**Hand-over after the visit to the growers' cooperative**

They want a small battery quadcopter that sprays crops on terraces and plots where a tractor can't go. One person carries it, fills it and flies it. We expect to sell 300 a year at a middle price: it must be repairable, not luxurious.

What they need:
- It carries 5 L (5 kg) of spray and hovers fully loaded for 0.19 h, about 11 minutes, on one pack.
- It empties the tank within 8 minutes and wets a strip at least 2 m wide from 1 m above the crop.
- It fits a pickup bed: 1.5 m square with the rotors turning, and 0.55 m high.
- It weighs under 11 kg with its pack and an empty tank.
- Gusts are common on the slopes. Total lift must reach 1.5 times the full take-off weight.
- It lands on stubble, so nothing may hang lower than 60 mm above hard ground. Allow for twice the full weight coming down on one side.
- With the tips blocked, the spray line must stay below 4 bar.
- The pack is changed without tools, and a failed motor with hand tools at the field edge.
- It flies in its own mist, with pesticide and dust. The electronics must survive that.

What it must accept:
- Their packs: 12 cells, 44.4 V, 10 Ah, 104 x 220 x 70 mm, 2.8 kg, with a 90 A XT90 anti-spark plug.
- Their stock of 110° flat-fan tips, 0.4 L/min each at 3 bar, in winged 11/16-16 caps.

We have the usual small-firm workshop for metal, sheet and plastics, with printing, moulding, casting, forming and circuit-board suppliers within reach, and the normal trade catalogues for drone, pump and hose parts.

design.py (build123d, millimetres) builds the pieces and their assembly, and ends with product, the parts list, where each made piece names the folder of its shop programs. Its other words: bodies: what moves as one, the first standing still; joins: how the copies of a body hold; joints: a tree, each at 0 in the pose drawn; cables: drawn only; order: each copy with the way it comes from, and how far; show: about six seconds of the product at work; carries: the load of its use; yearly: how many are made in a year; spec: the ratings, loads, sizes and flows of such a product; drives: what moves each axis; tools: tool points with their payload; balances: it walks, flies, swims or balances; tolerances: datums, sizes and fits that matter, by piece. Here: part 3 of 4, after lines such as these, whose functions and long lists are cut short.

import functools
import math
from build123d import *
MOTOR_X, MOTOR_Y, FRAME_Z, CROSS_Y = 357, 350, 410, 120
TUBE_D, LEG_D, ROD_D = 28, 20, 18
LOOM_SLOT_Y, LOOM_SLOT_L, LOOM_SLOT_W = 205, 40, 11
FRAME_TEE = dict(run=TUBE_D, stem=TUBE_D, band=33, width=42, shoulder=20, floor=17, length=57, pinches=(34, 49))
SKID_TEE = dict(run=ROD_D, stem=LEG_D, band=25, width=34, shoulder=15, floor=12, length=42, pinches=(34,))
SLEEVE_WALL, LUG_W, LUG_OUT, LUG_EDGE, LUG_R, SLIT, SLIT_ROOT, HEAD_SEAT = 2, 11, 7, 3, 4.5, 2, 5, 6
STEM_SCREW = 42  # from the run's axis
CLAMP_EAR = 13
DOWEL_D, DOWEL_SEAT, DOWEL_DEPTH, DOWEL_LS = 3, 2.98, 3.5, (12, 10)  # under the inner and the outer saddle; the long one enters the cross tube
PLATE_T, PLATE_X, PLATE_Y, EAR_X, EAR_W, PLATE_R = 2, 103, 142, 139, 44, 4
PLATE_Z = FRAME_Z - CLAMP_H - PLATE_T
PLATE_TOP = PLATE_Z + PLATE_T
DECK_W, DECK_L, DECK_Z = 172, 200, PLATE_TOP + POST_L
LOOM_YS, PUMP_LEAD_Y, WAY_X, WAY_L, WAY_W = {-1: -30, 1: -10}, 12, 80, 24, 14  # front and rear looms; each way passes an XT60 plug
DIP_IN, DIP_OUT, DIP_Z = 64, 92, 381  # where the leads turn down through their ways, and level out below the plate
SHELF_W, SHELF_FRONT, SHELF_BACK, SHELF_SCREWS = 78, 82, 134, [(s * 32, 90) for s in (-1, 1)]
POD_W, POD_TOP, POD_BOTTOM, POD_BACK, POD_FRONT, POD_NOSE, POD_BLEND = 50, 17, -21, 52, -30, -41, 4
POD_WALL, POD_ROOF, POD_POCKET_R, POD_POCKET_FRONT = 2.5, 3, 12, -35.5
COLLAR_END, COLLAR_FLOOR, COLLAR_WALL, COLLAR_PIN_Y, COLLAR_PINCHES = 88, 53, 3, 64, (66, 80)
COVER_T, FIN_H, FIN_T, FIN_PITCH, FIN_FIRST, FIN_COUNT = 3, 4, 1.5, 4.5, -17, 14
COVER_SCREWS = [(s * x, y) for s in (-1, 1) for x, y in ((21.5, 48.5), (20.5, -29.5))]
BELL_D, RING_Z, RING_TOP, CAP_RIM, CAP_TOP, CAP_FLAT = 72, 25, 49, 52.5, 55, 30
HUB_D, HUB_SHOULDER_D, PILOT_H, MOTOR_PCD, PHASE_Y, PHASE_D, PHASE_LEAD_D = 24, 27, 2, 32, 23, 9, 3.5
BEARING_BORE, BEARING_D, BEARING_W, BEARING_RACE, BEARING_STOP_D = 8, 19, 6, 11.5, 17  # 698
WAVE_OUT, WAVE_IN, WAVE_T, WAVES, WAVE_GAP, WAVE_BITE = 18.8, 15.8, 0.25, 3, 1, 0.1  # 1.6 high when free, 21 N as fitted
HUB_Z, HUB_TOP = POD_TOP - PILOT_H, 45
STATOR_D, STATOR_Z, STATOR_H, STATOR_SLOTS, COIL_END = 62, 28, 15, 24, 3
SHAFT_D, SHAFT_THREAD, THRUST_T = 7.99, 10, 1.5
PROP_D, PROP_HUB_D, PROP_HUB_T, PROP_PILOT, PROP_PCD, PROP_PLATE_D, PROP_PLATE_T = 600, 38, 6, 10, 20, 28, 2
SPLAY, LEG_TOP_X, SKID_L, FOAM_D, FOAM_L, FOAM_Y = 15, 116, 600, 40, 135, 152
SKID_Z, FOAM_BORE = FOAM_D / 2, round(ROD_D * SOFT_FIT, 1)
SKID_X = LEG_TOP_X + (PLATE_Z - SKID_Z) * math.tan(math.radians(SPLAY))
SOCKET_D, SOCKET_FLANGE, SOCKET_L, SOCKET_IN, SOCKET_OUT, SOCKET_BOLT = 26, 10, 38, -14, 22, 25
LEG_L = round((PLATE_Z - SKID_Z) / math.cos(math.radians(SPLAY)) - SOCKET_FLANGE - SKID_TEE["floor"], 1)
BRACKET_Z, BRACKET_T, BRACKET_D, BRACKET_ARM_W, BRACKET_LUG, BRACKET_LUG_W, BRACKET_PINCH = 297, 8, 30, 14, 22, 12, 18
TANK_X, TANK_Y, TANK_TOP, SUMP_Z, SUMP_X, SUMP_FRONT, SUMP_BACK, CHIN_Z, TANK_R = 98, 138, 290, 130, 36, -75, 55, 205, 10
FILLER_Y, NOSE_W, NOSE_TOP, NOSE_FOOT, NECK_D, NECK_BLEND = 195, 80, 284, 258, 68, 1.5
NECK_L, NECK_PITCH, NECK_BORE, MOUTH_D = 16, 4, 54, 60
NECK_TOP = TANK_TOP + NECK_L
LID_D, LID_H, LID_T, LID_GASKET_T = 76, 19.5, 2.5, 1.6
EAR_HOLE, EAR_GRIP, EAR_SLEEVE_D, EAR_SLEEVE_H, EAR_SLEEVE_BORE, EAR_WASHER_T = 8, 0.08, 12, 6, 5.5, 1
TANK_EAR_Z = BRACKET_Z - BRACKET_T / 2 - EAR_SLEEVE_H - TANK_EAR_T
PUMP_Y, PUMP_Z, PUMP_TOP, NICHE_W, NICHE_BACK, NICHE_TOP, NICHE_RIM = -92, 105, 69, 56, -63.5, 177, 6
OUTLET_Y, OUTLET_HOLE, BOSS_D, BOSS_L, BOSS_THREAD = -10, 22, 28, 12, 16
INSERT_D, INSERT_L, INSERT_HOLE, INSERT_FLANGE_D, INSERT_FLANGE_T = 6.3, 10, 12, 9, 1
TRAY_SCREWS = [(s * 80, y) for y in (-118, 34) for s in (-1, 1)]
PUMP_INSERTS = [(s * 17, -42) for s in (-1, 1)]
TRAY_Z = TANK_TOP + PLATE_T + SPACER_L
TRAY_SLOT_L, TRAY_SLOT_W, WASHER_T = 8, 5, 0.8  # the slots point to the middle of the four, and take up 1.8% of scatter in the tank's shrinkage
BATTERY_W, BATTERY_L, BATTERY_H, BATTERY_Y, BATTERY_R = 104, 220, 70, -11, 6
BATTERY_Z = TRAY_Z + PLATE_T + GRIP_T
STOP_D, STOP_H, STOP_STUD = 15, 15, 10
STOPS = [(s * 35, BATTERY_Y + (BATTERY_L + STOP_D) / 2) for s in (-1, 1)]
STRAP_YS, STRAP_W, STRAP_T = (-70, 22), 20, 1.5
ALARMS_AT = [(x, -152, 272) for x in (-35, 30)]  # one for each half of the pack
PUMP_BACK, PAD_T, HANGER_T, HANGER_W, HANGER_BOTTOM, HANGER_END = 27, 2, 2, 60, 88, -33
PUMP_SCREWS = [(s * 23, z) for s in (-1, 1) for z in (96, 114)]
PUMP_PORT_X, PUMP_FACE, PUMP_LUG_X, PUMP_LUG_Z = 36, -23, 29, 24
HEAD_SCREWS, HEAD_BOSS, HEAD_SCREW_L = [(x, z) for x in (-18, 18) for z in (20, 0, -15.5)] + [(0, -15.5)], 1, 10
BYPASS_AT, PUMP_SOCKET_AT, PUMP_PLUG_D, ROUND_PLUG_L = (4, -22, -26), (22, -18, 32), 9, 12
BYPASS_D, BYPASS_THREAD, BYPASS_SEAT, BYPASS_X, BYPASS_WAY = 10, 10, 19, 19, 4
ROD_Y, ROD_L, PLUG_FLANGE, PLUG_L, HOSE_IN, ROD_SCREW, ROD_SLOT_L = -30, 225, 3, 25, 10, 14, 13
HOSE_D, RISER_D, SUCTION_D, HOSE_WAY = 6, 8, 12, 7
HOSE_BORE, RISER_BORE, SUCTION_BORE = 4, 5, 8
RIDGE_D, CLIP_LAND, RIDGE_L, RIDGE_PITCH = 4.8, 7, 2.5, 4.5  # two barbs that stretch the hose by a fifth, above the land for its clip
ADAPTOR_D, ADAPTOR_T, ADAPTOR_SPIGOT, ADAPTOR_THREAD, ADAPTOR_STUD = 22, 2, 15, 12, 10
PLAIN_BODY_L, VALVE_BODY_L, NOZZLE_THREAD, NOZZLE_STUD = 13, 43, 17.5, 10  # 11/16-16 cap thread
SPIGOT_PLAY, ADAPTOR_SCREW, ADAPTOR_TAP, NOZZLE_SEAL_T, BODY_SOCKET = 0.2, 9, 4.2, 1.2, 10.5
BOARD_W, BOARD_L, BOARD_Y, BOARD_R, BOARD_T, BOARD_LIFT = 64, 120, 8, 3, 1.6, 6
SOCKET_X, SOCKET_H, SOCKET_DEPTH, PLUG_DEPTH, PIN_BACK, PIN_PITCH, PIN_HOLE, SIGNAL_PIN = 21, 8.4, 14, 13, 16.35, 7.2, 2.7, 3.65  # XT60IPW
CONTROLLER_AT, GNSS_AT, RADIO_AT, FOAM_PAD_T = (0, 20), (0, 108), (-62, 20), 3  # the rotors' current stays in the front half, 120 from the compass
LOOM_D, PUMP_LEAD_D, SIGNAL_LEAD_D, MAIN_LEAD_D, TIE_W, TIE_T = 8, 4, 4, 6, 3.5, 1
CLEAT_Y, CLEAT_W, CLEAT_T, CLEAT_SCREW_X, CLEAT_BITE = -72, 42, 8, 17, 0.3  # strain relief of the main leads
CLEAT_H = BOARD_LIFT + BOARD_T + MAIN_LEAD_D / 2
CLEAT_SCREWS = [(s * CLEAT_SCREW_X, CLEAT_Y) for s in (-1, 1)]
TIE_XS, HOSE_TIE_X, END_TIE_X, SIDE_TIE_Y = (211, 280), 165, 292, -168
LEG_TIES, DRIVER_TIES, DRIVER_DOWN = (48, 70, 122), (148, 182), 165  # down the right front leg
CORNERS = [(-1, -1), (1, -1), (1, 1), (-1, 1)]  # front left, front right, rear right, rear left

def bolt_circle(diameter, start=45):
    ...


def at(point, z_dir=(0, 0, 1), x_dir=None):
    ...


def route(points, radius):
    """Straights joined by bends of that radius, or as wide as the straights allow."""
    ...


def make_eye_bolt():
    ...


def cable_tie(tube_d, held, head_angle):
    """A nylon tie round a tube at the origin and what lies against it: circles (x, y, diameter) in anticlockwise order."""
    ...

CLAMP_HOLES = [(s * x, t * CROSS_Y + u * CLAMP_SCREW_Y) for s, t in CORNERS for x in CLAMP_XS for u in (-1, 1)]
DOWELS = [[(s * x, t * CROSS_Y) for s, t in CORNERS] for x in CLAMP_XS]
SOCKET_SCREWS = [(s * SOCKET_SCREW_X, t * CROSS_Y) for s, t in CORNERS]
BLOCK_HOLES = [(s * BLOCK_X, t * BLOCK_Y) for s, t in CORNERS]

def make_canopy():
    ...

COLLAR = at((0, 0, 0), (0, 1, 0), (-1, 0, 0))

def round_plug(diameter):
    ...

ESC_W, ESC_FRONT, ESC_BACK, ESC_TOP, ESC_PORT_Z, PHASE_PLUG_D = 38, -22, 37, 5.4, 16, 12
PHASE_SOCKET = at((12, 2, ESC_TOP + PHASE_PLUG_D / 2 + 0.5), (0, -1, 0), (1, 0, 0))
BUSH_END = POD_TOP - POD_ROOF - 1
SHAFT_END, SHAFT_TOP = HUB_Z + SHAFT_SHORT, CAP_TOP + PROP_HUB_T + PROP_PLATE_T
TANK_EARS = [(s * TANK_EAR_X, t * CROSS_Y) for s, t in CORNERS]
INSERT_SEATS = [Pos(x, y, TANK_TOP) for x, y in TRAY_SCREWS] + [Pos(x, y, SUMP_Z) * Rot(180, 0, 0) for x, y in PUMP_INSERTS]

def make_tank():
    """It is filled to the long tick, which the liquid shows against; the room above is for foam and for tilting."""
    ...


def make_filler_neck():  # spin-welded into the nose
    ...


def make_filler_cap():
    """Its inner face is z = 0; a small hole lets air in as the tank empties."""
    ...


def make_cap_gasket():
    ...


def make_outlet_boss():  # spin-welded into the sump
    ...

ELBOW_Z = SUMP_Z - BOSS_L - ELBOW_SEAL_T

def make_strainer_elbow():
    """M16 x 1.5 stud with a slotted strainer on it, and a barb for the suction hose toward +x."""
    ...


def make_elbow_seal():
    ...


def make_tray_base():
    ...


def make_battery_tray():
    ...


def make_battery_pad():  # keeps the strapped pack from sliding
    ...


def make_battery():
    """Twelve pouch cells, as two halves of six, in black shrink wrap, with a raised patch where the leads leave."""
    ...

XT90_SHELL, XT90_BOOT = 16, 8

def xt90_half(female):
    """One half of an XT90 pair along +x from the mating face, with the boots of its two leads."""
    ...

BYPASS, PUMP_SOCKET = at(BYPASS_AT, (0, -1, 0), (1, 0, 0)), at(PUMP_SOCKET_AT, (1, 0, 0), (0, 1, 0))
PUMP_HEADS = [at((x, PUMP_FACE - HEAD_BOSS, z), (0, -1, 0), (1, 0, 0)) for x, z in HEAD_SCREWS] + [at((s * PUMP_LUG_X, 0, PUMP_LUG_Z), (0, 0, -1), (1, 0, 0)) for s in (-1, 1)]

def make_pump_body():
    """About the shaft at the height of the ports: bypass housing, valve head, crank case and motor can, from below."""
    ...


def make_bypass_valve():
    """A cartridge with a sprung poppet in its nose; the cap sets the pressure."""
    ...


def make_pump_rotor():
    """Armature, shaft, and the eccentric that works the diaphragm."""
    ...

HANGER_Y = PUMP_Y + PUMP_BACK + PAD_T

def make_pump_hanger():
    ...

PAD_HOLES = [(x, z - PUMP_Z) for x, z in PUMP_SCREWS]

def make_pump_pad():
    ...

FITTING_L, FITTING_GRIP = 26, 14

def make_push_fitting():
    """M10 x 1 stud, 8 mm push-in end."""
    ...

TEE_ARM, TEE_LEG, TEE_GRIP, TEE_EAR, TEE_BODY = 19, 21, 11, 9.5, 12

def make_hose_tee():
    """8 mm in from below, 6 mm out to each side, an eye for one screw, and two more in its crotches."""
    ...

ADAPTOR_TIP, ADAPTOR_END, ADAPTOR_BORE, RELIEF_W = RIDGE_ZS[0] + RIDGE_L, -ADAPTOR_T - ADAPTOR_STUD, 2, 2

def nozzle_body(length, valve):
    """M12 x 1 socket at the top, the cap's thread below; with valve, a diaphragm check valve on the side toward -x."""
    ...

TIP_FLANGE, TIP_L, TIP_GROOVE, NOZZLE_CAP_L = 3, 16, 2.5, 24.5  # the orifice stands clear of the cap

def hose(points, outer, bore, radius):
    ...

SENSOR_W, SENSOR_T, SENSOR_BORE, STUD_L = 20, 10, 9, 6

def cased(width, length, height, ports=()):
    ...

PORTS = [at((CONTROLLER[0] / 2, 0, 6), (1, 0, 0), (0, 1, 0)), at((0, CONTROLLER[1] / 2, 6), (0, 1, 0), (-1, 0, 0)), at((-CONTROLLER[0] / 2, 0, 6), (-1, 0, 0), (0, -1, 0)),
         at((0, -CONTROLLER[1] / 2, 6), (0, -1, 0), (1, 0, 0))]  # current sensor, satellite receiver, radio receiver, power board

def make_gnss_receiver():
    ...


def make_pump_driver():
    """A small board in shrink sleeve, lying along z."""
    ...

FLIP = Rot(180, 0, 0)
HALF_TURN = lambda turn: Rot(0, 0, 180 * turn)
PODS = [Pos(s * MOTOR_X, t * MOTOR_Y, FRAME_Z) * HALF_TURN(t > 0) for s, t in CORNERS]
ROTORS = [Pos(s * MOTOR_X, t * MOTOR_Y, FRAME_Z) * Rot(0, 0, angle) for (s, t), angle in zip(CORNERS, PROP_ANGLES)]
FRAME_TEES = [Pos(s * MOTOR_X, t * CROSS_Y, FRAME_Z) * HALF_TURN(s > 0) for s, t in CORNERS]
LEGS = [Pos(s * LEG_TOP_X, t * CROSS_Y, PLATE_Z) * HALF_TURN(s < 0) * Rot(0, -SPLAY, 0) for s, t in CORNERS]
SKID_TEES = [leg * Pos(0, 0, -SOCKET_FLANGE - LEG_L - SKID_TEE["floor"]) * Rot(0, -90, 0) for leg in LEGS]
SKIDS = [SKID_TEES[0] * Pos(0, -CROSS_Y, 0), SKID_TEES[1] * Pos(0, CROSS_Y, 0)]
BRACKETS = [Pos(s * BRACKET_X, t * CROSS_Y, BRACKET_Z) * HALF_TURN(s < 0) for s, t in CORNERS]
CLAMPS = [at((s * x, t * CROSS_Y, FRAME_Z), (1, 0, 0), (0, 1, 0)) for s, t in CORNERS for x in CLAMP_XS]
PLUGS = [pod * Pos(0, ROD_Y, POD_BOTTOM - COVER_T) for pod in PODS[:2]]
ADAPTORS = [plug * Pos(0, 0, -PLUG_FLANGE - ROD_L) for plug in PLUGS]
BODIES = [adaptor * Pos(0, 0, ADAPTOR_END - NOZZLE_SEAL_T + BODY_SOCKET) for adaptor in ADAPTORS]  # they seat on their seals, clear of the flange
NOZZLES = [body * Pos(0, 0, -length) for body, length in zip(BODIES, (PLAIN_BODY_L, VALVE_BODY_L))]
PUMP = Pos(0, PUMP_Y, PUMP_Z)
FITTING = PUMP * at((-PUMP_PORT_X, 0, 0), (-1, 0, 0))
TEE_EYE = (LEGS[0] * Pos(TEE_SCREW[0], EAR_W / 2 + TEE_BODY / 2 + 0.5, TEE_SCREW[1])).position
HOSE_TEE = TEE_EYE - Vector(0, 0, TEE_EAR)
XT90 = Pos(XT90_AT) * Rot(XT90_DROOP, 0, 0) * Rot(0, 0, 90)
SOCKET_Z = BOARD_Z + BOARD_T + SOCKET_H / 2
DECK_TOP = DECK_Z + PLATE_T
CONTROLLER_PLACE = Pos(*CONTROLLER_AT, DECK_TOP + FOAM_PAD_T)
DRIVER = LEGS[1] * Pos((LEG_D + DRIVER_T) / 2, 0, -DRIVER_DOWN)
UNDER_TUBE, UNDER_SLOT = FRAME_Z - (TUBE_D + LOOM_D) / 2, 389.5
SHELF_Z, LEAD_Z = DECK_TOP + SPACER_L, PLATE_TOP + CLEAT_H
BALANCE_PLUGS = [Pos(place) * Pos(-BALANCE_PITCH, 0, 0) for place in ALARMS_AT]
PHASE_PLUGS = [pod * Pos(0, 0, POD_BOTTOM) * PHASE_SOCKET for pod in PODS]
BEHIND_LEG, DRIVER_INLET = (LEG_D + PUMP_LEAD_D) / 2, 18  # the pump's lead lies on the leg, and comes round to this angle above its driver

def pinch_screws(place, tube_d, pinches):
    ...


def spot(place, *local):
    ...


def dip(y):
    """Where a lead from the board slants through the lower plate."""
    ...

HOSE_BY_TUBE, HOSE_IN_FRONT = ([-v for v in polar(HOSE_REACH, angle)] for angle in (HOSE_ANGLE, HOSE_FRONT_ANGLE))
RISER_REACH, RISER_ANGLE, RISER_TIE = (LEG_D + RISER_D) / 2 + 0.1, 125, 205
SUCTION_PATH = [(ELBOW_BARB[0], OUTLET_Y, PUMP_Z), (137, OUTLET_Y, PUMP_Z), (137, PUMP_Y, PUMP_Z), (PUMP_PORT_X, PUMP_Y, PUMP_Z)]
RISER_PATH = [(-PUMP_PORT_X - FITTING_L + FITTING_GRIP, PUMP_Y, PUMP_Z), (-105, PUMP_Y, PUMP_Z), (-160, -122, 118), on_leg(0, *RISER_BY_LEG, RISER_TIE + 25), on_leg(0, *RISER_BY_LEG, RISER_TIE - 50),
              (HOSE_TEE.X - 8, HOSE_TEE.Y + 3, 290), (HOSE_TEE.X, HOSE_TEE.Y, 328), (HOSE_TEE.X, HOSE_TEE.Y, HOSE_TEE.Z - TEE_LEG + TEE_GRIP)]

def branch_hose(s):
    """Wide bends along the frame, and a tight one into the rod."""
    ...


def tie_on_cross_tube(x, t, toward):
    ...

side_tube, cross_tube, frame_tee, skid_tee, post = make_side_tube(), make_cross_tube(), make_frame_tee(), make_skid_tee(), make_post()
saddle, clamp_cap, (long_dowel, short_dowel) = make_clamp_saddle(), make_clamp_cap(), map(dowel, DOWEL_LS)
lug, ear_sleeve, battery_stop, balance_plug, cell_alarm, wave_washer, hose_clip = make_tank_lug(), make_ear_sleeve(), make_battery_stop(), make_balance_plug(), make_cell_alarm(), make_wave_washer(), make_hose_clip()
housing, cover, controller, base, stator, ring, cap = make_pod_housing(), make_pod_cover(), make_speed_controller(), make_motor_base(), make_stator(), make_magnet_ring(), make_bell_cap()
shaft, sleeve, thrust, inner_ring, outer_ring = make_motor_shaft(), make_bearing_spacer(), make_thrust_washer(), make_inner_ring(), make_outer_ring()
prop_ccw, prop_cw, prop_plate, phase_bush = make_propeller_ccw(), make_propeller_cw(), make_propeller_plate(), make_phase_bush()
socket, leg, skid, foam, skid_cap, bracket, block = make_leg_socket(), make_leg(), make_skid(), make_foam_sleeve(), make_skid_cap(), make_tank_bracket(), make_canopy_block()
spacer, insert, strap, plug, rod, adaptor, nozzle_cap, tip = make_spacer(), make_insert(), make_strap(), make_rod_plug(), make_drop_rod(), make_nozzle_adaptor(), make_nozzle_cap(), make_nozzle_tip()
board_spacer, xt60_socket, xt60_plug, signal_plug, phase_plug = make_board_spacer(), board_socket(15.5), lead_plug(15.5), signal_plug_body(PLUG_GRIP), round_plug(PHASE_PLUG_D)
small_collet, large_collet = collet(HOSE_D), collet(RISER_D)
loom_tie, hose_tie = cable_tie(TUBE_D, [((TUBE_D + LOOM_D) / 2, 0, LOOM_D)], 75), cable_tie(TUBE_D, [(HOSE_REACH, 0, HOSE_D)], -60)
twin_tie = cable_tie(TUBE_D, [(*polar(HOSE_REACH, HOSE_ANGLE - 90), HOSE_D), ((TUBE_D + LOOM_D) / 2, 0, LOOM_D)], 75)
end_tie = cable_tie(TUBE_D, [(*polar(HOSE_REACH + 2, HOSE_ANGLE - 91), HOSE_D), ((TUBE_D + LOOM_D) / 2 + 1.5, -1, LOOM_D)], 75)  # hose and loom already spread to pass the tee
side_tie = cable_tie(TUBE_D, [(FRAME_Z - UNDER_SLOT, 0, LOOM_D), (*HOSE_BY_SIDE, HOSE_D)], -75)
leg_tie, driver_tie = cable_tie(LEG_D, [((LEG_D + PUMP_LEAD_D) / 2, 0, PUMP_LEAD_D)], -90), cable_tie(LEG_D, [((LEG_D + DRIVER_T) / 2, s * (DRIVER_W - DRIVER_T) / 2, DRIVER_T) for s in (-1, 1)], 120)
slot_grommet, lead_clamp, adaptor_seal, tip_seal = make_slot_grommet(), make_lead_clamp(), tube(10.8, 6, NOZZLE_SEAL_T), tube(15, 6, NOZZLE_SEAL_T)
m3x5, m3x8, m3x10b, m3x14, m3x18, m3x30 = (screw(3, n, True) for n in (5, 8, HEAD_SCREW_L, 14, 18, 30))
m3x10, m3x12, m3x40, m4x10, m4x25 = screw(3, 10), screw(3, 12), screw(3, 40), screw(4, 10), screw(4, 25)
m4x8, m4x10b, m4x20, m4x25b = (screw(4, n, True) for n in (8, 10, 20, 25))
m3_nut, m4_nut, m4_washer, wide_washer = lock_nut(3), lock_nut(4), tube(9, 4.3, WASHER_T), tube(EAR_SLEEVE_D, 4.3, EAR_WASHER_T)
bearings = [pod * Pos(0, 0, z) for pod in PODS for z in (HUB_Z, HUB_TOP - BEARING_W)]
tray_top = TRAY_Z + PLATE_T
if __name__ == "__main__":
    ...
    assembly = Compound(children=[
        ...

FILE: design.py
        *[Pos(x, y, SHELF_Z + PLATE_T) * m4x20 for x, y in SHELF_SCREWS],  # Shelf screw
        *[Pos(x, y, DECK_Z) * FLIP * m4_nut for x, y in SHELF_SCREWS],  # Shelf nut
        Pos(*GNSS_AT, SHELF_Z + PLATE_T) * make_gnss_receiver(),  # Satellite receiver-1
        Pos(*RADIO_AT, DECK_TOP) * cased(24, 40, 12),  # Radio receiver-1
        *[Pos(0, CLEAT_Y, LEAD_Z) * Rot(90 * s, 0, 0) * Pos(0, 0, -CLEAT_T / 2) * lead_clamp for s in (1, -1)],  # Lead clamp
        *[Pos(x, y, LEAD_Z + CLEAT_H) * m3x30 for x, y in CLEAT_SCREWS],  # Lead clamp screw
        *[Pos(x, y, PLATE_Z) * FLIP * m3_nut for x, y in CLEAT_SCREWS],  # Lead clamp nut
        Pos(0, 0, PLATE_TOP) * make_canopy(),  # Canopy-1
        *[Pos(x, y, PLATE_TOP) * HALF_TURN(x < 0) * block for x, y in BLOCK_HOLES],  # Canopy block
        *[Pos(x, y, PLATE_Z) * FLIP * m3x8 for x, y in BLOCK_HOLES],  # Canopy screw
        *[Pos(0, t * CROSS_Y, FRAME_Z) * cross_tube for t in (-1, 1)],  # Cross tube
        *[place * FLIP * saddle for place in CLAMPS],  # Clamp saddle
        *[place * clamp_cap for place in CLAMPS],  # Clamp cap
        *[Pos(x, y, FRAME_Z + CLAMP_EAR) * m3x40 for x, y in CLAMP_HOLES],  # Clamp screw
        *[Pos(s * MOTOR_X, 0, FRAME_Z) * side_tube for s in (-1, 1)],  # Side tube
        *[Pos(s * MOTOR_X, t * LOOM_SLOT_Y, FRAME_Z) * slot_grommet for s, t in CORNERS],  # Slot grommet
        *[place * frame_tee for place in FRAME_TEES],  # Frame tee
        *[place * Pos(0, 0, FRAME_TEE["band"] / 2) * m3x40 for place in FRAME_TEES],  # Tee bolt
        *[place * Pos(0, 0, -FRAME_TEE["band"] / 2) * FLIP * m3_nut for place in FRAME_TEES],  # Tee nut
        *[seat_ * m3x10 for place in FRAME_TEES for seat_ in pinch_screws(place * Rot(0, 90, 0), TUBE_D, FRAME_TEE["pinches"])],  # Tee screw
        *[place * Pos(STEM_SCREW, 0, TUBE_D / 2 + SLEEVE_WALL) * m3x5 for place in FRAME_TEES],  # Stem screw
        *[pod * housing for pod in PODS],  # Pod housing
        *[seat_ * m3x10 for pod in PODS for seat_ in pinch_screws(pod * COLLAR, TUBE_D, COLLAR_PINCHES)],  # Collar screw
        *[pod * at((s * (TUBE_D / 2 + COLLAR_WALL), COLLAR_PIN_Y, 0), (s, 0, 0)) * m3x5 for pod in PODS for s in (-1, 1)],  # Locating screw
        *[pod * Pos(0, 0, POD_BOTTOM) * cover for pod in PODS],  # Pod cover
        *[pod * Pos(x, y, POD_BOTTOM - COVER_T) * FLIP * m3x8 for pod in PODS for x, y in COVER_SCREWS],  # Cover screw
        *[pod * Pos(0, 0, POD_BOTTOM) * controller for pod in PODS],  # Speed controller
        *[place * phase_plug for place in PHASE_PLUGS],  # Phase plug
        *[pod * base for pod in PODS],  # Motor base
        *[pod * Pos(x, y, POD_TOP - POD_ROOF) * FLIP * m4x10 for pod in PODS for x, y in bolt_circle(MOTOR_PCD)],  # Motor screw
        *[pod * Pos(0, PHASE_Y, POD_TOP) * phase_bush for pod in PODS],  # Phase bush
        *[pod * Pos(0, 0, STATOR_Z) * stator for pod in PODS],  # Stator
        *[place * outer_ring for place in bearings],  # Bearing outer ring
        *[place * inner_ring for place in bearings],  # Bearing inner ring
        *[pod * Pos(0, 0, HUB_TOP - BEARING_W - WAVE_GAP) * wave_washer for pod in PODS],  # Wave washer
        *[rotor * Pos(0, 0, HUB_Z + BEARING_W) * sleeve for rotor in ROTORS],  # Bearing spacer
        *[rotor * shaft for rotor in ROTORS],  # Motor shaft
        *[rotor * Pos(0, 0, HUB_Z - THRUST_T) * thrust for rotor in ROTORS],  # Thrust washer
        *[rotor * Pos(0, 0, HUB_Z - THRUST_T) * FLIP * m4x10b for rotor in ROTORS],  # Shaft screw
        *[rotor * cap for rotor in ROTORS],  # Bell cap
        *[rotor * Pos(0, 0, RING_Z) * ring for rotor in ROTORS],  # Magnet ring
        *[rotor * Pos(0, 0, CAP_TOP) * prop_ccw for rotor in ROTORS[::2]],  # Propeller CCW
        *[rotor * Pos(0, 0, CAP_TOP) * prop_cw for rotor in ROTORS[1::2]],  # Propeller CW
        *[rotor * Pos(0, 0, CAP_TOP + PROP_HUB_T) * prop_plate for rotor in ROTORS],  # Propeller plate
        *[rotor * Pos(x, y, SHAFT_TOP) * m3x14 for rotor in ROTORS for x, y in bolt_circle(PROP_PCD)],  # Propeller screw
        *[place * socket for place in LEGS],  # Leg socket
        *[Pos(x, y, PLATE_Z - DOWEL_DEPTH) * long_dowel for x, y in DOWELS[0]],  # Tube dowel
        *[Pos(x, y, PLATE_Z - DOWEL_DEPTH) * short_dowel for x, y in DOWELS[1]],  # Saddle dowel
        *[Pos(x, y, PLATE_TOP) * m3x8 for x, y in SOCKET_SCREWS],  # Socket screw
        *[place * Pos(0, 0, -SOCKET_FLANGE - LEG_L) * leg for place in LEGS],  # Leg
        *[place * at((0, -SOCKET_D / 2, -SOCKET_BOLT), (0, -1, 0)) * m3x30 for place in LEGS],  # Leg bolt
        *[place * at((0, SOCKET_D / 2, -SOCKET_BOLT), (0, 1, 0)) * m3_nut for place in LEGS],  # Leg nut
        *[place * bracket for place in BRACKETS],  # Tank bracket
        *[place * at((BRACKET_PINCH, -BRACKET_LUG_W / 2, 0), (0, -1, 0)) * m3x12 for place in BRACKETS],  # Bracket screw
        *[place * at((0, -BRACKET_D / 2, 0), (0, -1, 0)) * m3x8 for place in BRACKETS],  # Bracket locator
        *[place * skid_tee for place in SKID_TEES],  # Skid tee
        *[seat_ * m3x10 for place in SKID_TEES for seat_ in pinch_screws(place * Rot(0, 90, 0), LEG_D, SKID_TEE["pinches"])],  # Foot screw
        *[place * skid for place in SKIDS],  # Skid
        *[place * Pos(0, 0, -SKID_TEE["band"] / 2) * FLIP * m3x30 for place in SKID_TEES],  # Skid bolt
        *[place * Pos(0, 0, SKID_TEE["band"] / 2) * m3_nut for place in SKID_TEES],  # Skid nut
        *[at((s * SKID_X, t * FOAM_Y, SKID_Z), (0, t, 0)) * foam for s, t in CORNERS],  # Foam sleeve
        *[at((s * SKID_X, t * SKID_L / 2, SKID_Z), (0, t, 0)) * skid_cap for s, t in CORNERS],  # Skid cap
        Pos(0, 0, 0) * make_tank(),  # Tank-1
        *[place * insert for place in INSERT_SEATS],  # Insert
        Pos(0, FILLER_Y, TANK_TOP) * make_filler_neck(),  # Filler neck-1
        Pos(0, FILLER_Y, NECK_TOP) * make_cap_gasket(),  # Cap gasket-1
        Pos(0, FILLER_Y, NECK_TOP + LID_GASKET_T) * make_filler_cap(),  # Filler cap-1
        Pos(0, OUTLET_Y, SUMP_Z) * make_outlet_boss(),  # Outlet boss-1
        Pos(0, OUTLET_Y, ELBOW_Z) * make_elbow_seal(),  # Elbow seal-1
        Pos(0, OUTLET_Y, ELBOW_Z) * make_strainer_elbow(),  # Strainer elbow-1
        *[Pos(x, y, z) * spacer for holes, z in ((TRAY_SCREWS, TANK_TOP + PLATE_T), (SHELF_SCREWS, DECK_TOP)) for x, y in holes],  # Spacer
        *[Pos(x, y, TANK_EAR_Z) * HALF_TURN(x < 0) * lug for x, y in TANK_EARS],  # Tank lug
        *[Pos(x, y, TANK_EAR_Z) * ear_sleeve for x, y in TANK_EARS],  # Ear sleeve
        *[Pos(x, y, TANK_EAR_Z - EAR_WASHER_T) * FLIP * m4x25 for x, y in TANK_EARS],  # Tank bolt
        *[Pos(x, y, TANK_EAR_Z - EAR_WASHER_T) * wide_washer for x, y in TANK_EARS],  # Tank washer
        Pos(0, 0, TANK_TOP) * make_tray_base(),  # Tray base-1
        Pos(0, 0, TRAY_Z) * make_battery_tray(),  # Battery tray-1
        Pos(*TRAY_SCREWS[0], tray_top + WASHER_T) * make_eye_bolt(),  # Eye bolt-1
        *[Pos(x, y, tray_top) * m4_washer for x, y in TRAY_SCREWS],  # Tray washer

        *[Pos(x, y, tray_top + WASHER_T) * m4x25b for x, y in TRAY_SCREWS[1:]],  # Tray screw
        *[Pos(x, y, tray_top) * battery_stop for x, y in STOPS],  # Battery stop
        *[Pos(x, y, TRAY_Z) * FLIP * m4_nut for x, y in STOPS],  # Stop nut
        Pos(0, BATTERY_Y, tray_top) * make_battery_pad(),  # Battery pad-1
        Pos(0, BATTERY_Y, BATTERY_Z) * make_battery(),  # Battery-1
        *[Pos(0, y, BATTERY_Z) * strap for y in STRAP_YS],  # Battery strap
        XT90 * xt90_half(False),  # Supply plug-1
        XT90 * Rot(0, 0, 180) * xt90_half(True),  # Battery plug-1
        *[place * balance_plug for place in BALANCE_PLUGS],  # Balance plug
        *[Pos(place) * cell_alarm for place in ALARMS_AT],  # Cell alarm
        Pos(0, 0, 0) * make_pump_hanger(),  # Pump hanger-1
        at((0, HANGER_Y, PUMP_Z), (0, -1, 0), (1, 0, 0)) * make_pump_pad(),  # Pump pad-1
        PUMP * make_pump_body(),  # Pump body-1
        PUMP * make_pump_rotor(),  # Pump rotor-1
        PUMP * BYPASS * make_bypass_valve(),  # Bypass valve-1
        *[PUMP * place * m3x10b for place in PUMP_HEADS],  # Pump head screw
        PUMP * PUMP_SOCKET * round_plug(PUMP_PLUG_D),  # Pump plug-1
        *[at((x, HANGER_Y + HANGER_T, z), (0, 1, 0)) * m4x10b for x, z in PUMP_SCREWS],  # Pump screw
        *[Pos(x, y, SUMP_Z - HANGER_T) * FLIP * m4x10b for x, y in PUMP_INSERTS],  # Hanger screw
        DRIVER * make_pump_driver(),  # Pump driver-1
        FITTING * make_push_fitting(),  # Push fitting-1
        Pos(HOSE_TEE) * make_hose_tee(),  # Hose tee-1
        at(TEE_EYE - Vector(0, TEE_BODY / 2 + 0.5, 0), (0, -1, 0)) * m3x18,  # Hose tee screw-1
        FITTING * Pos(0, 0, FITTING_L - 4) * large_collet,  # Fitting collet-1
        Pos(HOSE_TEE) * FLIP * Pos(0, 0, TEE_LEG) * large_collet,  # Inlet collet-1
        *[Pos(HOSE_TEE) * at((s * TEE_ARM, 0, 0), (s, 0, 0)) * small_collet for s in (-1, 1)],  # Branch collet
        Pos(0, 0, 0) * hose(SUCTION_PATH, SUCTION_D, SUCTION_BORE, 40),  # Suction hose-1
        Pos(0, 0, 0) * hose(RISER_PATH, RISER_D, RISER_BORE, 80),  # Riser hose-1
        Pos(0, 0, 0) * branch_hose(-1),  # Left hose-1
        Pos(0, 0, 0) * branch_hose(1),  # Right hose-1
        *[place * plug for place in PLUGS],  # Rod plug
        *[place * Pos(0, 0, COVER_T) * m4x8 for place in PLUGS],  # Plug screw
        *[place * Pos(0, 0, -PLUG_FLANGE) * rod for place in PLUGS],  # Drop rod
        *[place * at((0, -ROD_D / 2, -ROD_SCREW), (0, -1, 0)) * m3x5 for place in PLUGS],  # Rod screw
        *[place * adaptor for place in ADAPTORS],  # Nozzle adaptor
        *[place * Pos(0, 0, ADAPTOR_SPIGOT + CLIP_LAND / 2) * hose_clip for place in ADAPTORS],  # Hose clip
        *[place * at((0, ROD_D / 2, ADAPTOR_SCREW), (0, 1, 0)) * m3x5 for place in ADAPTORS],  # Adaptor screw
        *[place * Pos(0, 0, ADAPTOR_END - NOZZLE_SEAL_T) * adaptor_seal for place in ADAPTORS],  # Adaptor seal
        BODIES[0] * nozzle_body(PLAIN_BODY_L, False),  # Plain nozzle body-1
        BODIES[1] * nozzle_body(VALVE_BODY_L, True),  # Valve nozzle body-1
        *[place * Pos(0, 0, -NOZZLE_STUD - NOZZLE_SEAL_T) * tip_seal for place in NOZZLES],  # Tip seal
        *[place * Pos(0, 0, -NOZZLE_STUD - NOZZLE_SEAL_T) * tip for place in NOZZLES],  # Nozzle tip
        *[place * Rot(0, 0, -30) * nozzle_cap for place in NOZZLES],  # Nozzle cap
        *[tie_on_cross_tube(s * x, t, (0, -1)) * loom_tie for s, t in CORNERS for x in TIE_XS[:1 + (t > 0)]],  # Loom tie
        *[tie_on_cross_tube(s * TIE_XS[1], -1, (0, -1)) * twin_tie for s in (-1, 1)],  # Twin tie
        tie_on_cross_tube(HOSE_TIE_X, -1, HOSE_IN_FRONT) * hose_tie,  # Hose tie-1
        tie_on_cross_tube(END_TIE_X, -1, (0, -1)) * end_tie,  # End tie-1
        *[at((s * MOTOR_X, SIDE_TIE_Y, FRAME_Z), (0, s, 0), (0, 0, -1)) * side_tie for s in (-1, 1)],  # Side tie
        *[LEGS[1] * Pos(0, 0, -down) * Rot(0, 0, angle) * leg_tie for down, angle in zip(LEG_TIES, (90, 90, DRIVER_INLET))],  # Leg tie
        *[LEGS[1] * Pos(0, 0, -down) * driver_tie for down in DRIVER_TIES],  # Driver tie
        LEGS[0] * Pos(0, 0, -RISER_TIE) * Rot(0, 0, RISER_ANGLE) * cable_tie(LEG_D, [(RISER_REACH, 0, RISER_D)], 120),  # Riser tie-1
    ])


# ---------------------------------------------------------------- product
LAMINATE, CARBON = "phenolic laminate", "carbon fibre"
ALLOY, STAINLESS, WETTED = "aluminium 6061-T6", "stainless steel 303", "stainless steel 316"
BLACK, WEAVE, NYLON = "#141416 anodised aluminium", "#1c1d20 plastic", "black plastic"
X, Y, Z = Vector(1, 0, 0), Vector(0, 1, 0), Vector(0, 0, 1)


def made(name, material, finish, **more):
    return {name: {"folder": name.lower().replace(" ", "_"), "material": material, "finish": finish, **more}}


def bought(name, what, finish, material, grams, **more):
    return {name: {"bought": what, "finish": finish, "material": material, "grams": grams, **more}}


def thread(male, d, pitch, start, end):
    return {"male": male, "d": d, "pitch": pitch, "from": list(start), "to": list(end)}


def some(name, *numbers):
    return [f"{name}-{n}" for n in numbers]


def every(name, count):
    return some(name, *range(1, count + 1))


def share(name, n, each):
    """The copies that belong to corner n."""
    return some(name, *range(each * (n - 1) + 1, each * n + 1))


def put(copies, way=None, travel=30):
    step = {"put": copies if isinstance(copies, list) else [copies]}
    return step if way is None else {**step, "from": [round(v, 5) for v in way], "travel": travel}


def laid(copies, how):
    return {"put": copies, "in_place": how}


def axis_of(place, local):
    return (place * Pos(local)).position - place.position


def pod_steps(n):
    lower, upper = 2 * n - 1, 2 * n
    bearing = lambda k: [f"Bearing outer ring-{k}", f"Bearing inner ring-{k}"]
    rod = [put(f"Rod plug-{n}", -Z), put(f"Plug screw-{n}", Z)] if n < 3 else []
    return [
        {"group": f"bell {n}", "steps": [put(f"Bell cap-{n}"), put(f"Magnet ring-{n}", -Z), put(f"Motor shaft-{n}", Z, 50)]},
        {"group": f"motor {n}", "steps": [put(f"Motor base-{n}"), put(f"Phase bush-{n}", -Z), put(f"Wave washer-{n}", Z), put(bearing(upper), Z), put(f"Bearing spacer-{n}", -Z), put(bearing(lower), -Z), put(f"Stator-{n}", Z),
                                          put(f"@bell {n}", Z, 50), put(f"Thrust washer-{n}", -Z), put(f"Shaft screw-{n}", -Z)]},
        {"group": f"cover {n}", "steps": [put(f"Pod cover-{n}"), *rod, put(f"Speed controller-{n}", Z), put(f"Phase plug-{n}", axis_of(PHASE_PLUGS[n - 1], Z), 10)]},
        {"group": f"pod {n}", "steps": [put(f"Pod housing-{n}"), put(f"@motor {n}", Z), put(share("Motor screw", n, 4), -Z, 50), put(f"@cover {n}", -Z), put(share("Cover screw", n, 4), -Z)]}]


def socket_steps(n):
    """The socket's dowels locate it, and one screw holds it while the saddles, tube and caps follow."""
    steps = [put(f"Leg socket-{n}"), put([f"Tube dowel-{n}", f"Saddle dowel-{n}"], Z)]
    return [{"group": f"socket {n}", "steps": steps}, put(f"@socket {n}", -Z), put(f"Socket screw-{n}", Z), put(share("Clamp saddle", n, 2), Z)]


def side_steps(n, s, corners):
    steps = [put(f"Side tube-{n}"), *[put(f"Frame tee-{k}", Y * CORNERS[k - 1][1], 210) for k in corners], put(some("Tee bolt", *corners), Z, 50), put(some("Tee nut", *corners), -Z), put(some("Slot grommet", *corners), -Z)]
    return [{"group": f"side {n}", "steps": steps}, put(f"@side {n}", X * s, 50)]


def corner_steps(n):
    t, pod, leg = CORNERS[n - 1][1], PODS[n - 1], LEGS[n - 1]
    across, down = axis_of(pod, X), axis_of(leg, -Z)
    return [put(f"Stem screw-{n}", Z), put(share("Tee screw", n, 2), -Z), put(f"@pod {n}", Y * t, 50), put(f"Locating screw-{2 * n - 1}", -across), put(f"Locating screw-{2 * n}", across), put(share("Collar screw", n, 2), -across),
            put(f"Leg-{n}", down, 40), put(f"Leg bolt-{n}", axis_of(leg, -Y), 40), put(f"Leg nut-{n}", axis_of(leg, Y)), put(f"Tank bracket-{n}", down, 300),
            put([f"Bracket locator-{n}", f"Bracket screw-{n}"], axis_of(leg, -Y))]


def skid_steps(n, corners):
    across = axis_of(SKID_TEES[corners[0] - 1], Z)
    along = lambda name, travel: [put(f"{name}-{k}", Y * CORNERS[k - 1][1], travel) for k in corners]
    steps = [put(f"Skid-{n}"), *along("Skid tee", 210), put(some("Skid bolt", *corners), -across, 40), put(some("Skid nut", *corners), across), *along("Foam sleeve", 160), *along("Skid cap", 20)]
    return [{"group": f"skid {n}", "steps": steps}, put(f"@skid {n}", axis_of(LEGS[corners[0] - 1], -Z), 40), put(some("Foot screw", *corners), -across)]


def tank_bolt_steps(n):
    return [{"group": f"tank bolt {n}", "steps": [put(f"Tank bolt-{n}"), put(f"Tank washer-{n}", Z)]}, put(f"@tank bolt {n}", -Z)]


def lead(d, finish, points):
    edges = route(points, 6 * d)
    spots = [(e, u) for e in edges if e.length > 1 for u in ((0, 0.5) if e.geom_type == GeomType.CIRCLE else (0,))] + [(edges[-1], 1)]
    return {"d": d, "finish": finish, "through": [["frame", [round(v, 2) for v in e @ u], [round(v, 4) for v in e % u]] for e, u in spots]}


def loom(s, t):
    """From its plug on the board to the speed controller, in which it is potted."""
    y, rise = LOOM_YS[t], FRAME_Z + POD_BOTTOM + ESC_PORT_Z
    arm = [(180, CROSS_Y, UNDER_TUBE), (288, CROSS_Y, UNDER_TUBE), (318, CROSS_Y + 5, 385), (MOTOR_X, 142, UNDER_SLOT), (MOTOR_X, LOOM_SLOT_Y - 21, UNDER_SLOT), (MOTOR_X, LOOM_SLOT_Y + 18, rise), (MOTOR_X, MOTOR_Y - ESC_BACK, rise)]
    points = [(PLUG_END, y, SOCKET_Z), *dip(y), (125, y, DIP_Z), *[(x, t * along, z) for x, along, z in arm]]
    return lead(LOOM_D, "#232326 plastic", [(s * x, y, z) for x, y, z in points])


def phase_lead(pod, offset, colour):
    """One of a bundle of three: down through the bush, and round a loop that lets the cover down 40, to the plug."""
    x, y, z = spot(Pos(0, 0, POD_BOTTOM) * PHASE_SOCKET, 0, 0, ROUND_PLUG_L)
    middle = [Vector(p) for p in ((0, PHASE_Y, STATOR_Z - COIL_END), (0, PHASE_Y, BUSH_END), (0, PHASE_Y, 0), (-14, 4, -3), (-14, y - 16, z), (x, y - 16, z), (x, y, z))]
    ways, offset = [(b - a).normalized() for a, b in zip(middle, middle[1:])], Vector(offset)
    points = [middle[0] + offset]
    for corner, come, go in zip(middle[1:], ways, [*ways[1:], ways[-1]]):
        offset -= come * offset.dot(come + go) / come.dot(come + go)
        points.append(corner + offset)
    return lead(PHASE_LEAD_D, colour, [spot(pod, *point) for point in points])


def port(k, out=4):
    return spot(CONTROLLER_PLACE * PORTS[k], 0, 0, out)


BOOT = XT90_SHELL + XT90_BOOT
BATTERY_FACE = BATTERY_Y - BATTERY_L / 2 - 2
PLUG_END, PORT_Z, GNSS_Z = SOCKET_X + SOCKET_DEPTH + PLUG_DEPTH, port(0)[2], SHELF_Z + PLATE_T + 6
ROTOR_NAMES = ["front left rotor", "front right rotor", "rear right rotor", "rear left rotor"]
SPIN = [1, -1, 1, -1]  # anticlockwise from above is +
# Every screw in a tapped hole is set with thread locker, and every nut is a lock nut
FASTENERS = {
    "ISO7380 M3x5": ["Locating screw", "Stem screw", "Rod screw", "Adaptor screw", "Board screw"], "ISO7380 M3x8": ["Post screw", "Deck screw", "Canopy screw", "Cover screw", "Socket screw", "Bracket locator"],
    "ISO7380 M3x14": ["Propeller screw"], "ISO7380 M3x18": ["Hose tee screw"], "ISO7380 M3x30": ["Leg bolt", "Skid bolt", "Lead clamp screw"],
    "ISO4762 M3x10": ["Tee screw", "Collar screw", "Foot screw"], "ISO4762 M3x12": ["Bracket screw"], "ISO4762 M3x40": ["Clamp screw", "Tee bolt"], "ISO4762 M4x10": ["Motor screw"], "ISO4762 M4x25": ["Tank bolt"],
    "ISO7380 M4x8": ["Plug screw"], "ISO7380 M4x10": ["Shaft screw", "Pump screw", "Hanger screw"], "ISO7380 M4x20": ["Shelf screw"], "ISO7380 M4x25": ["Tray screw"],
    "ISO10511 M3": ["Board nut", "Lead clamp nut", "Tee nut", "Leg nut", "Skid nut"], "ISO10511 M4": ["Shelf nut", "Stop nut"], "ISO7089 M4": ["Tray washer"], "ISO2338 3x12": ["Tube dowel"], "ISO2338 3x10": ["Saddle dowel"],
    "BEARING 698": ["Bearing outer ring", "Bearing inner ring"]}
BLACKENED = {"Clamp screw", "Tee screw", "Collar screw", "Foot screw", "Bracket screw", "Bracket locator", "Propeller screw", "Tank bolt", "Tee nut", "Skid bolt", "Skid nut"}
MOTOR_UNIT = "frameless brushless outrunner motor 6215, 24 slots, 28 poles, 170 rpm/V, 44.4 V, 2000 W peak"
PUMP_UNIT = "diaphragm pump with brushless motor, 48 V 60 W, 5 L/min, IP67, with a bypass valve that opens at 3 bar and returns the whole flow at 3.5 bar"
TEE_UNIT, FITTING_UNIT = "push-in hose tee 6-8-6 mm", "push-in fitting M10x1 with sealed thread, for 8 mm hose"
CAP_THREAD = lambda top: thread(True, NOZZLE_THREAD, 1.588, (0, 0, -top), (0, 0, -top - NOZZLE_STUD))
HEAD_THREADS = [*[thread(False, 3, 0.5, spot(place, 0, 0, 0), spot(place, 0, 0, -HEAD_SCREW_L - 1)) for place in PUMP_HEADS], thread(False, BYPASS_D, 1, BYPASS_AT, spot(BYPASS, 0, 0, -BYPASS_THREAD - 2))]
BODY_THREAD = thread(False, ADAPTOR_THREAD, 1, (0, 0, 0), (0, 0, -BODY_SOCKET))

product = {
    "name": "5 L agricultural spraying quadcopter",
    "yearly": 300,
    "balances": True,
    "pieces": {
        **made("Lower plate", LAMINATE, WEAVE), **made("Deck", LAMINATE, WEAVE), **made("Tray base", LAMINATE, WEAVE), **made("Battery tray", LAMINATE, WEAVE),
        **made("Side tube", LAMINATE, WEAVE), **made("Cross tube", CARBON, WEAVE), **made("Leg", LAMINATE, WEAVE), **made("Skid", LAMINATE, WEAVE), **made("Drop rod", LAMINATE, WEAVE),
        **made("Frame tee", ALLOY, BLACK), **made("Skid tee", ALLOY, BLACK), **made("Clamp saddle", ALLOY, BLACK), **made("Clamp cap", ALLOY, BLACK), **made("Leg socket", ALLOY, BLACK), **made("Tank bracket", ALLOY, BLACK),
        **made("Post", ALLOY, "#b3202a anodised aluminium"), **made("Canopy block", ALLOY, BLACK), **made("Spacer", ALLOY, BLACK), **made("Canopy", "ASA", "white plastic"),
        **made("Pod housing", ALLOY, BLACK), **made("Pod cover", ALLOY, "aluminium"), **made("Motor base", ALLOY, "aluminium"), **made("Bell cap", ALLOY, BLACK), **made("Propeller plate", ALLOY, BLACK),
        **made("Motor shaft", STAINLESS, "stainless steel"), **made("Bearing spacer", STAINLESS, "stainless steel"), **made("Thrust washer", STAINLESS, "stainless steel"),
        **made("Tank", "HDPE", "#f4f4f0 plastic"), **made("Filler neck", "HDPE", "#f4f4f0 plastic", threads=[thread(True, NECK_D, NECK_PITCH, (0, 0, NECK_L), (0, 0, 0))]),
        **made("Outlet boss", "HDPE", "#f4f4f0 plastic"), **made("Pump hanger", "aluminium 5052-H32", BLACK), **made("Pump pad", "rubber EPDM", "black rubber"),
        **made("Foam sleeve", "foam", "black foam"), **made("Rod plug", ALLOY, BLACK), **made("Nozzle adaptor", WETTED, "stainless steel"), **made("Power board", "FR4", "green"),
        **made("Lead clamp", "acetal (POM)", NYLON), **made("Battery pad", "rubber EPDM", "black rubber"), **made("Canopy seal", "foam", "black foam"), **made("Receiver shelf", LAMINATE, WEAVE),
        **made("Tank lug", "HDPE", "#f4f4f0 plastic"), **made("Ear sleeve", ALLOY, BLACK),
        **{name: {"bought": size, **({} if size[:3] != "ISO" else {"finish": "blackened steel" if name in BLACKENED else "stainless steel", "material": "stainless steel 304"})} for size, names in FASTENERS.items() for name in names},
        **bought("Stator", MOTOR_UNIT, "copper", "electrical steel and copper", 185),
        **bought("Magnet ring", MOTOR_UNIT, "#141416 paint", "steel and NdFeB", 95),
        **bought("Speed controller", "sensorless speed controller 12S 60 A with current limit, potted, with its loom and an MT60 socket", "#1d5c33 plastic", "FR4 and aluminium", 48),
        **bought("Phase plug", "MT60 plug, 3 poles, 60 A peak", "#f2b21c plastic", "PA6", 3), **bought("Pump plug", "keyed round plug, 3 poles, 5 A, IP67", NYLON, "PA6", 2),
        **bought("Wave washer", "bearing preload wave washer 18.8 x 15.8 x 0.25, three waves, 1.6 high", "stainless steel", "stainless spring steel 301", 0.2, flexible=True),
        **bought("Current sensor", "Hall current sensor 5 V, range 200 A, potted, self-adhesive foot", "#1f5fd0 plastic", "PBT", 8),
        **bought("Propeller CCW", "carbon propeller 600 mm, anticlockwise", "#20242c plastic", "carbon fibre", 58),
        **bought("Propeller CW", "carbon propeller 600 mm, clockwise", "#20242c plastic", "carbon fibre", 58),
        **bought("Battery", "lithium polymer pack 12S 44.4 V 10 Ah 25C, with two 6S balance leads, 100 A time-lag fuse link, charge protection and thermistor", "#18181a plastic", "lithium polymer cells", 2800),
        **bought("Battery strap", "hook-and-loop strap 20 x 400", "black fabric", "webbing", 10, flexible=True),
        **bought("Supply plug", "XT90 plug, male, 90 A", "#f2b21c plastic", "PA6", 7), **bought("Battery plug", "XT90-S anti-spark plug, female, 90 A", "#f2b21c plastic", "PA6", 8),
        **bought("Balance plug", "JST XH balance plug, 7 poles, with its cover", "white plastic", "PA6", 3), **bought("Cell alarm", "cell voltage alarm 1 to 8S with display and buzzers", "#2a2a2e plastic", "FR4", 10),
        **bought("Power socket", "XT60IPW board socket, 60 A peak, with a signal contact", "#f2b21c plastic", "PA6", 4), **bought("Power plug", "XT60I lead plug, 60 A peak, with a signal contact", "#f2b21c plastic", "PA6", 4),
        **bought("Signal socket", "JST PH board socket, 8 poles", "white plastic", "PA6", 0.5), **bought("Signal plug", "JST PH lead plug, 8 poles", "white plastic", "PA6", 0.4),
        **bought("Flight controller", "flight controller 5 V 3 W with inertial unit and barometer", "#3a3c40 plastic", "aluminium", 48),
        **bought("Controller pad", "self-adhesive damping pad 3 mm", "grey foam", "foam", 1),
        **bought("Satellite receiver", "GNSS receiver with compass 5 V 0.5 W, self-adhesive foot", NYLON, "ABS", 30), **bought("Radio receiver", "2.4 GHz radio receiver 5 V 0.5 W, self-adhesive foot", NYLON, "ABS", 14),
        **bought("Board spacer", "hexagon spacer M3 x 6, male and female", "stainless steel", "stainless steel 303", 1,
                 threads=[thread(True, 3, 0.5, (0, 0, 0), (0, 0, -STUD_L)), thread(False, 3, 0.5, (0, 0, BOARD_LIFT), (0, 0, 1.5))]),
        **bought("Insert", "flanged knurled insert M4 x 10", "brass", "brass", 1.8, threads=[thread(False, 4, 0.7, (0, 0, 0), (0, 0, -INSERT_L))]),
        **bought("Tank washer", "large washer ISO 7093 M4", "blackened steel", "stainless steel 304", 0.8),
        **bought("Battery stop", "rubber buffer 15 x 15 with M4 x 10 stud", "black rubber", "rubber and steel", 5, threads=[thread(True, 4, 0.7, (0, 0, 0), (0, 0, -STOP_STUD))]),
        **bought("Hose clip", "one-ear hose clip 5.3 to 6.5", "stainless steel", "stainless steel 304", 0.5),
        **bought("Loom grommet", "split membrane grommet 24 x 14 for an 8 mm cable", "black rubber", "rubber EPDM", 0.8), **bought("Pump grommet", "split membrane grommet 24 x 14 for a 4 mm cable", "black rubber", "rubber EPDM", 0.8),
        **bought("Main grommet", "split membrane grommet 56 x 30 for two 6 mm cables", "black rubber", "rubber EPDM", 3),
        **bought("Slot grommet", "rubber edge trim for a 40 x 11 slot", "black rubber", "rubber EPDM", 0.7),
        **bought("Phase bush", "cable bush for a 9 mm hole", "black rubber", "rubber EPDM", 0.2), **bought("Skid cap", "tube cap 18", "black rubber", "rubber EPDM", 3),
        **bought("Eye bolt", "eye bolt M4x25", "stainless steel", "stainless steel 304", 6, threads=[thread(True, 4, 0.7, (0, 0, 0), (0, 0, -25))]),
        **bought("Filler cap", "vented screw cap 68 mm", "#f4f4f0 plastic", "PP", 24, threads=[thread(False, NECK_D, NECK_PITCH, (0, 0, 0), (0, 0, LID_T - LID_H))]),
        **bought("Cap gasket", "flat gasket 67 x 54 x 2", "black rubber", "rubber FKM", 4), **bought("Elbow seal", "flat gasket 23 x 16 x 2", "black rubber", "rubber FKM", 0.8),
        **bought("Adaptor seal", "flat gasket 10.8 x 6 x 1.5", "black rubber", "rubber FKM", 0.2), **bought("Tip seal", "flat gasket 15 x 6 x 1.5", "black rubber", "rubber FKM", 0.4),
        **bought("Strainer elbow", "swivelling tank outlet elbow M16x1.5 with strainer and 8 mm barb", NYLON, "PP", 9, threads=[thread(True, BOSS_THREAD, 1.5, (0, 0, 0), (0, 0, 12))]),
        **bought("Pump body", PUMP_UNIT, NYLON, "PA6-GF30", 290, threads=[thread(False, 10, 1, (-PUMP_PORT_X, 0, 0), (8 - PUMP_PORT_X, 0, 0)), *HEAD_THREADS,
                                                                      *[thread(False, 4, 0.7, (x, PUMP_BACK, z), (x, PUMP_BACK - 7, z)) for x, z in PAD_HOLES]]),
        **bought("Bypass valve", PUMP_UNIT, "#19a8e0 plastic", "acetal (POM)", 3, threads=[thread(True, BYPASS_D, 1, (0, 0, 0), (0, 0, -BYPASS_THREAD))]),
        **bought("Pump head screw", PUMP_UNIT, "stainless steel", "stainless steel 304", 0.7, threads=[thread(True, 3, 0.5, (0, 0, 0), (0, 0, -HEAD_SCREW_L))]),
        **bought("Pump rotor", PUMP_UNIT, "steel", "steel", 98), **bought("Pump driver", "pump speed controller 12S 5 A in shrink sleeve", NYLON, "FR4", 18),
        **bought("Push fitting", FITTING_UNIT, "brass", "brass", 14, threads=[thread(True, 10, 1, (0, 0, 0), (0, 0, -7))]), **bought("Fitting collet", FITTING_UNIT, "#1f5fd0 plastic", "acetal (POM)", 0.4),
        **bought("Hose tee", TEE_UNIT, NYLON, "PBT", 8), **bought("Inlet collet", TEE_UNIT, "#1f5fd0 plastic", "acetal (POM)", 0.4), **bought("Branch collet", TEE_UNIT, "#1f5fd0 plastic", "acetal (POM)", 0.3),
        **bought("Suction hose", "polyurethane hose 12 x 8", "#d9dde0 plastic", "TPU", 22, flexible=True, tube=SUCTION_D),
        **bought("Riser hose", "polyurethane hose 8 x 5", "#d9dde0 plastic", "TPU", 14, flexible=True, tube=RISER_D),
        **bought("Left hose", "polyurethane hose 6 x 4", "#d9dde0 plastic", "TPU", 13, flexible=True, tube=HOSE_D), **bought("Right hose", "polyurethane hose 6 x 4, long", "#d9dde0 plastic", "TPU", 17, flexible=True, tube=HOSE_D),
        **bought("Plain nozzle body", "straight nozzle body M12x1 with 50-mesh strainer and 0.3 bar ball check", NYLON, "PP", 5, threads=[BODY_THREAD, CAP_THREAD(PLAIN_BODY_L)]),
        **bought("Valve nozzle body", "nozzle body M12x1 with 50-mesh strainer and 0.3 bar anti-drip diaphragm", NYLON, "PP", 28, threads=[BODY_THREAD, CAP_THREAD(VALVE_BODY_L)]),
        **bought("Nozzle cap", "winged nozzle cap 11/16-16", "#12c25a plastic", "PA6", 6, threads=[thread(False, NOZZLE_THREAD, 1.588, (0, 0, 0), (0, 0, -NOZZLE_STUD - TIP_FLANGE))]),
        **bought("Nozzle tip", "flat-fan tip 110-01, 0.4 L/min at 3 bar", "#12c25a plastic", "acetal (POM)", 1),
        **{k: v for name, length in (("Loom tie", 150), ("Twin tie", 160), ("End tie", 165), ("Side tie", 170), ("Hose tie", 140), ("Leg tie", 100), ("Driver tie", 120), ("Riser tie", 110)) for k, v in bought(name, f"cable tie 3.5 x {length}", NYLON, "PA6", 0.5, flexible=True).items()},
    },
    "bodies": {
        "frame": ["Lower plate-1"],
        **{name: [*[f"{piece}-{n}" for piece in ("Bell cap", "Magnet ring", "Motor shaft", "Bearing spacer", "Thrust washer", "Shaft screw", "Propeller plate")], *share("Bearing inner ring", n, 2),
                  *share("Propeller screw", n, 4), f"Propeller {'CCW' if n % 2 else 'CW'}-{(n + 1) // 2}"] for n, name in enumerate(ROTOR_NAMES, 1)},
        "pump shaft": ["Pump rotor-1"],
    },
    "joins": [
        *[join for n in range(1, 5) for join in (
            [f"Frame tee-{n}", f"Side tube-{1 + (n in (2, 3))}", "glue"], [f"Frame tee-{n}", f"Cross tube-{1 + (n > 2)}", "clamp"], [f"Pod housing-{n}", f"Side tube-{1 + (n in (2, 3))}", "clamp"],
            [f"Stator-{n}", f"Motor base-{n}", "glue"], [f"Magnet ring-{n}", f"Bell cap-{n}", "glue"], [f"Speed controller-{n}", f"Pod cover-{n}", "glue"], [f"Phase bush-{n}", f"Motor base-{n}", "press"],
            [f"Tube dowel-{n}", f"Leg socket-{n}", "press"], [f"Saddle dowel-{n}", f"Leg socket-{n}", "press"], [f"Tank lug-{n}", "Tank-1", "weld"], [f"Ear sleeve-{n}", f"Tank lug-{n}", "press"],
            [f"Leg-{n}", f"Leg socket-{n}", "glue"], [f"Tank bracket-{n}", f"Leg-{n}", "clamp"], [f"Skid tee-{n}", f"Leg-{n}", "clamp"], [f"Skid tee-{n}", f"Skid-{1 + (n in (2, 3))}", "glue"],
            [f"Foam sleeve-{n}", f"Skid-{1 + (n in (2, 3))}", "press"], [f"Skid cap-{n}", f"Skid-{1 + (n in (2, 3))}", "press"])],
        *[[f"Bearing outer ring-{2 * n - 1}", f"Motor base-{n}", "press"] for n in range(1, 5)],  # with retaining compound, which holds them when the hub is warm; the upper ones slide
        *[[f"{half}-{k + 1}", f"Cross tube-{1 + k // 4}", "clamp"] for half in ("Clamp saddle", "Clamp cap") for k in range(8)],
        *[[block_, "Canopy-1", "glue"] for block_ in every("Canopy block", 4)],
        *[[f"Slot grommet-{n}", f"Side tube-{1 + (n in (2, 3))}", "snap"] for n in range(1, 5)], ["Battery pad-1", "Battery tray-1", "glue"],
        *[[f"Shaft screw-{n}", f"Motor shaft-{n}", "glue"] for n in range(1, 5)],  # thread locker; the drive's torque doesn't pass through this screw
        *[[grommet_, "Lower plate-1", "snap"] for grommet_ in [*every("Loom grommet", 4), "Pump grommet-1", "Main grommet-1"]],
        ["Canopy seal-1", "Lower plate-1", "glue"], ["Current sensor-1", "Lower plate-1", "glue"],
        # Plugs hold by their sprung contacts and pull out by hand
        *[join for n in range(1, 6) for join in ([f"Power socket-{n}", "Power board-1", "solder"], [f"Power plug-{n}", f"Power socket-{n}", "press"])],
        ["Signal socket-1", "Power board-1", "solder"], ["Signal plug-1", "Signal socket-1", "press"], *[[plug_, "Flight controller-1", "press"] for plug_ in some("Signal plug", 2, 3, 4, 5)],
        *[[f"Phase plug-{n}", f"Speed controller-{n}", "press"] for n in range(1, 5)], ["Pump plug-1", "Pump body-1", "press"],
        ["Controller pad-1", "Deck-1", "glue"], ["Flight controller-1", "Controller pad-1", "glue"], ["Satellite receiver-1", "Receiver shelf-1", "glue"], ["Radio receiver-1", "Deck-1", "glue"],
        *[[insert_, "Tank-1", "press"] for insert_ in every("Insert", 6)],  # the inserts are knurled and melted in
        ["Outlet boss-1", "Tank-1", "weld"], ["Filler neck-1", "Tank-1", "weld"],
        *[[strap_, "Battery-1", "tie"] for strap_ in every("Battery strap", 2)],  # the straps close by hook and loop round pack and tray
        ["Battery plug-1", "Supply plug-1", "press"], *[[f"Cell alarm-{n}", f"Balance plug-{n}", "press"] for n in (1, 2)],  # all three pairs hang on their leads
        ["Suction hose-1", "Strainer elbow-1", "press"], ["Suction hose-1", "Pump body-1", "press"], ["Riser hose-1", "Push fitting-1", "press"], ["Riser hose-1", "Hose tee-1", "press"],
        *[join for n, hose_ in enumerate(("Left hose-1", "Right hose-1"), 1) for join in ([hose_, "Hose tee-1", "press"], [hose_, f"Nozzle adaptor-{n}", "press"], [f"Hose clip-{n}", hose_, "crimp"])],
        *[[f"Loom tie-{n}", f"Cross tube-{1 + (n > 2)}", "tie"] for n in range(1, 7)], *[[tie_, "Cross tube-1", "tie"] for tie_ in [*every("Twin tie", 2), "Hose tie-1", "End tie-1"]], *[[f"Side tie-{n}", f"Side tube-{n}", "tie"] for n in (1, 2)],
        *[[tie_, "Leg-2", "tie"] for tie_ in every("Leg tie", 3) + every("Driver tie", 2)], *[[tie_, "Pump driver-1", "tie"] for tie_ in every("Driver tie", 2)], ["Riser tie-1", "Leg-1", "tie"],
    ],
    "joints": [
        *[{"name": name, "type": "hinge", "on": "frame", "moves": name, "at": [s * MOTOR_X, t * MOTOR_Y, FRAME_Z + STATOR_Z], "axis": [0, 0, 1]} for name, (s, t) in zip(ROTOR_NAMES, CORNERS)],
        {"name": "pump shaft", "type": "hinge", "on": "frame", "moves": "pump shaft", "at": [0, PUMP_Y, PUMP_Z + 50], "axis": [0, 0, 1]},
    ],
    "drives": [
        *[{"joint": name, "by": [f"Stator-{n}", f"Magnet ring-{n}"], "rated": 1.6, "peak": 2.8, "speed": 6800 * 6, "brake": False} for n, name in enumerate(ROTOR_NAMES, 1)],
        {"joint": "pump shaft", "by": ["Pump body-1", "Pump rotor-1"], "rated": 0.15, "peak": 0.3, "speed": 3000 * 6, "brake": False},
    ],
    "tools": [{"on": "Tank-1", "at": [0, 0, CHIN_Z], "payload_kg": 5}],
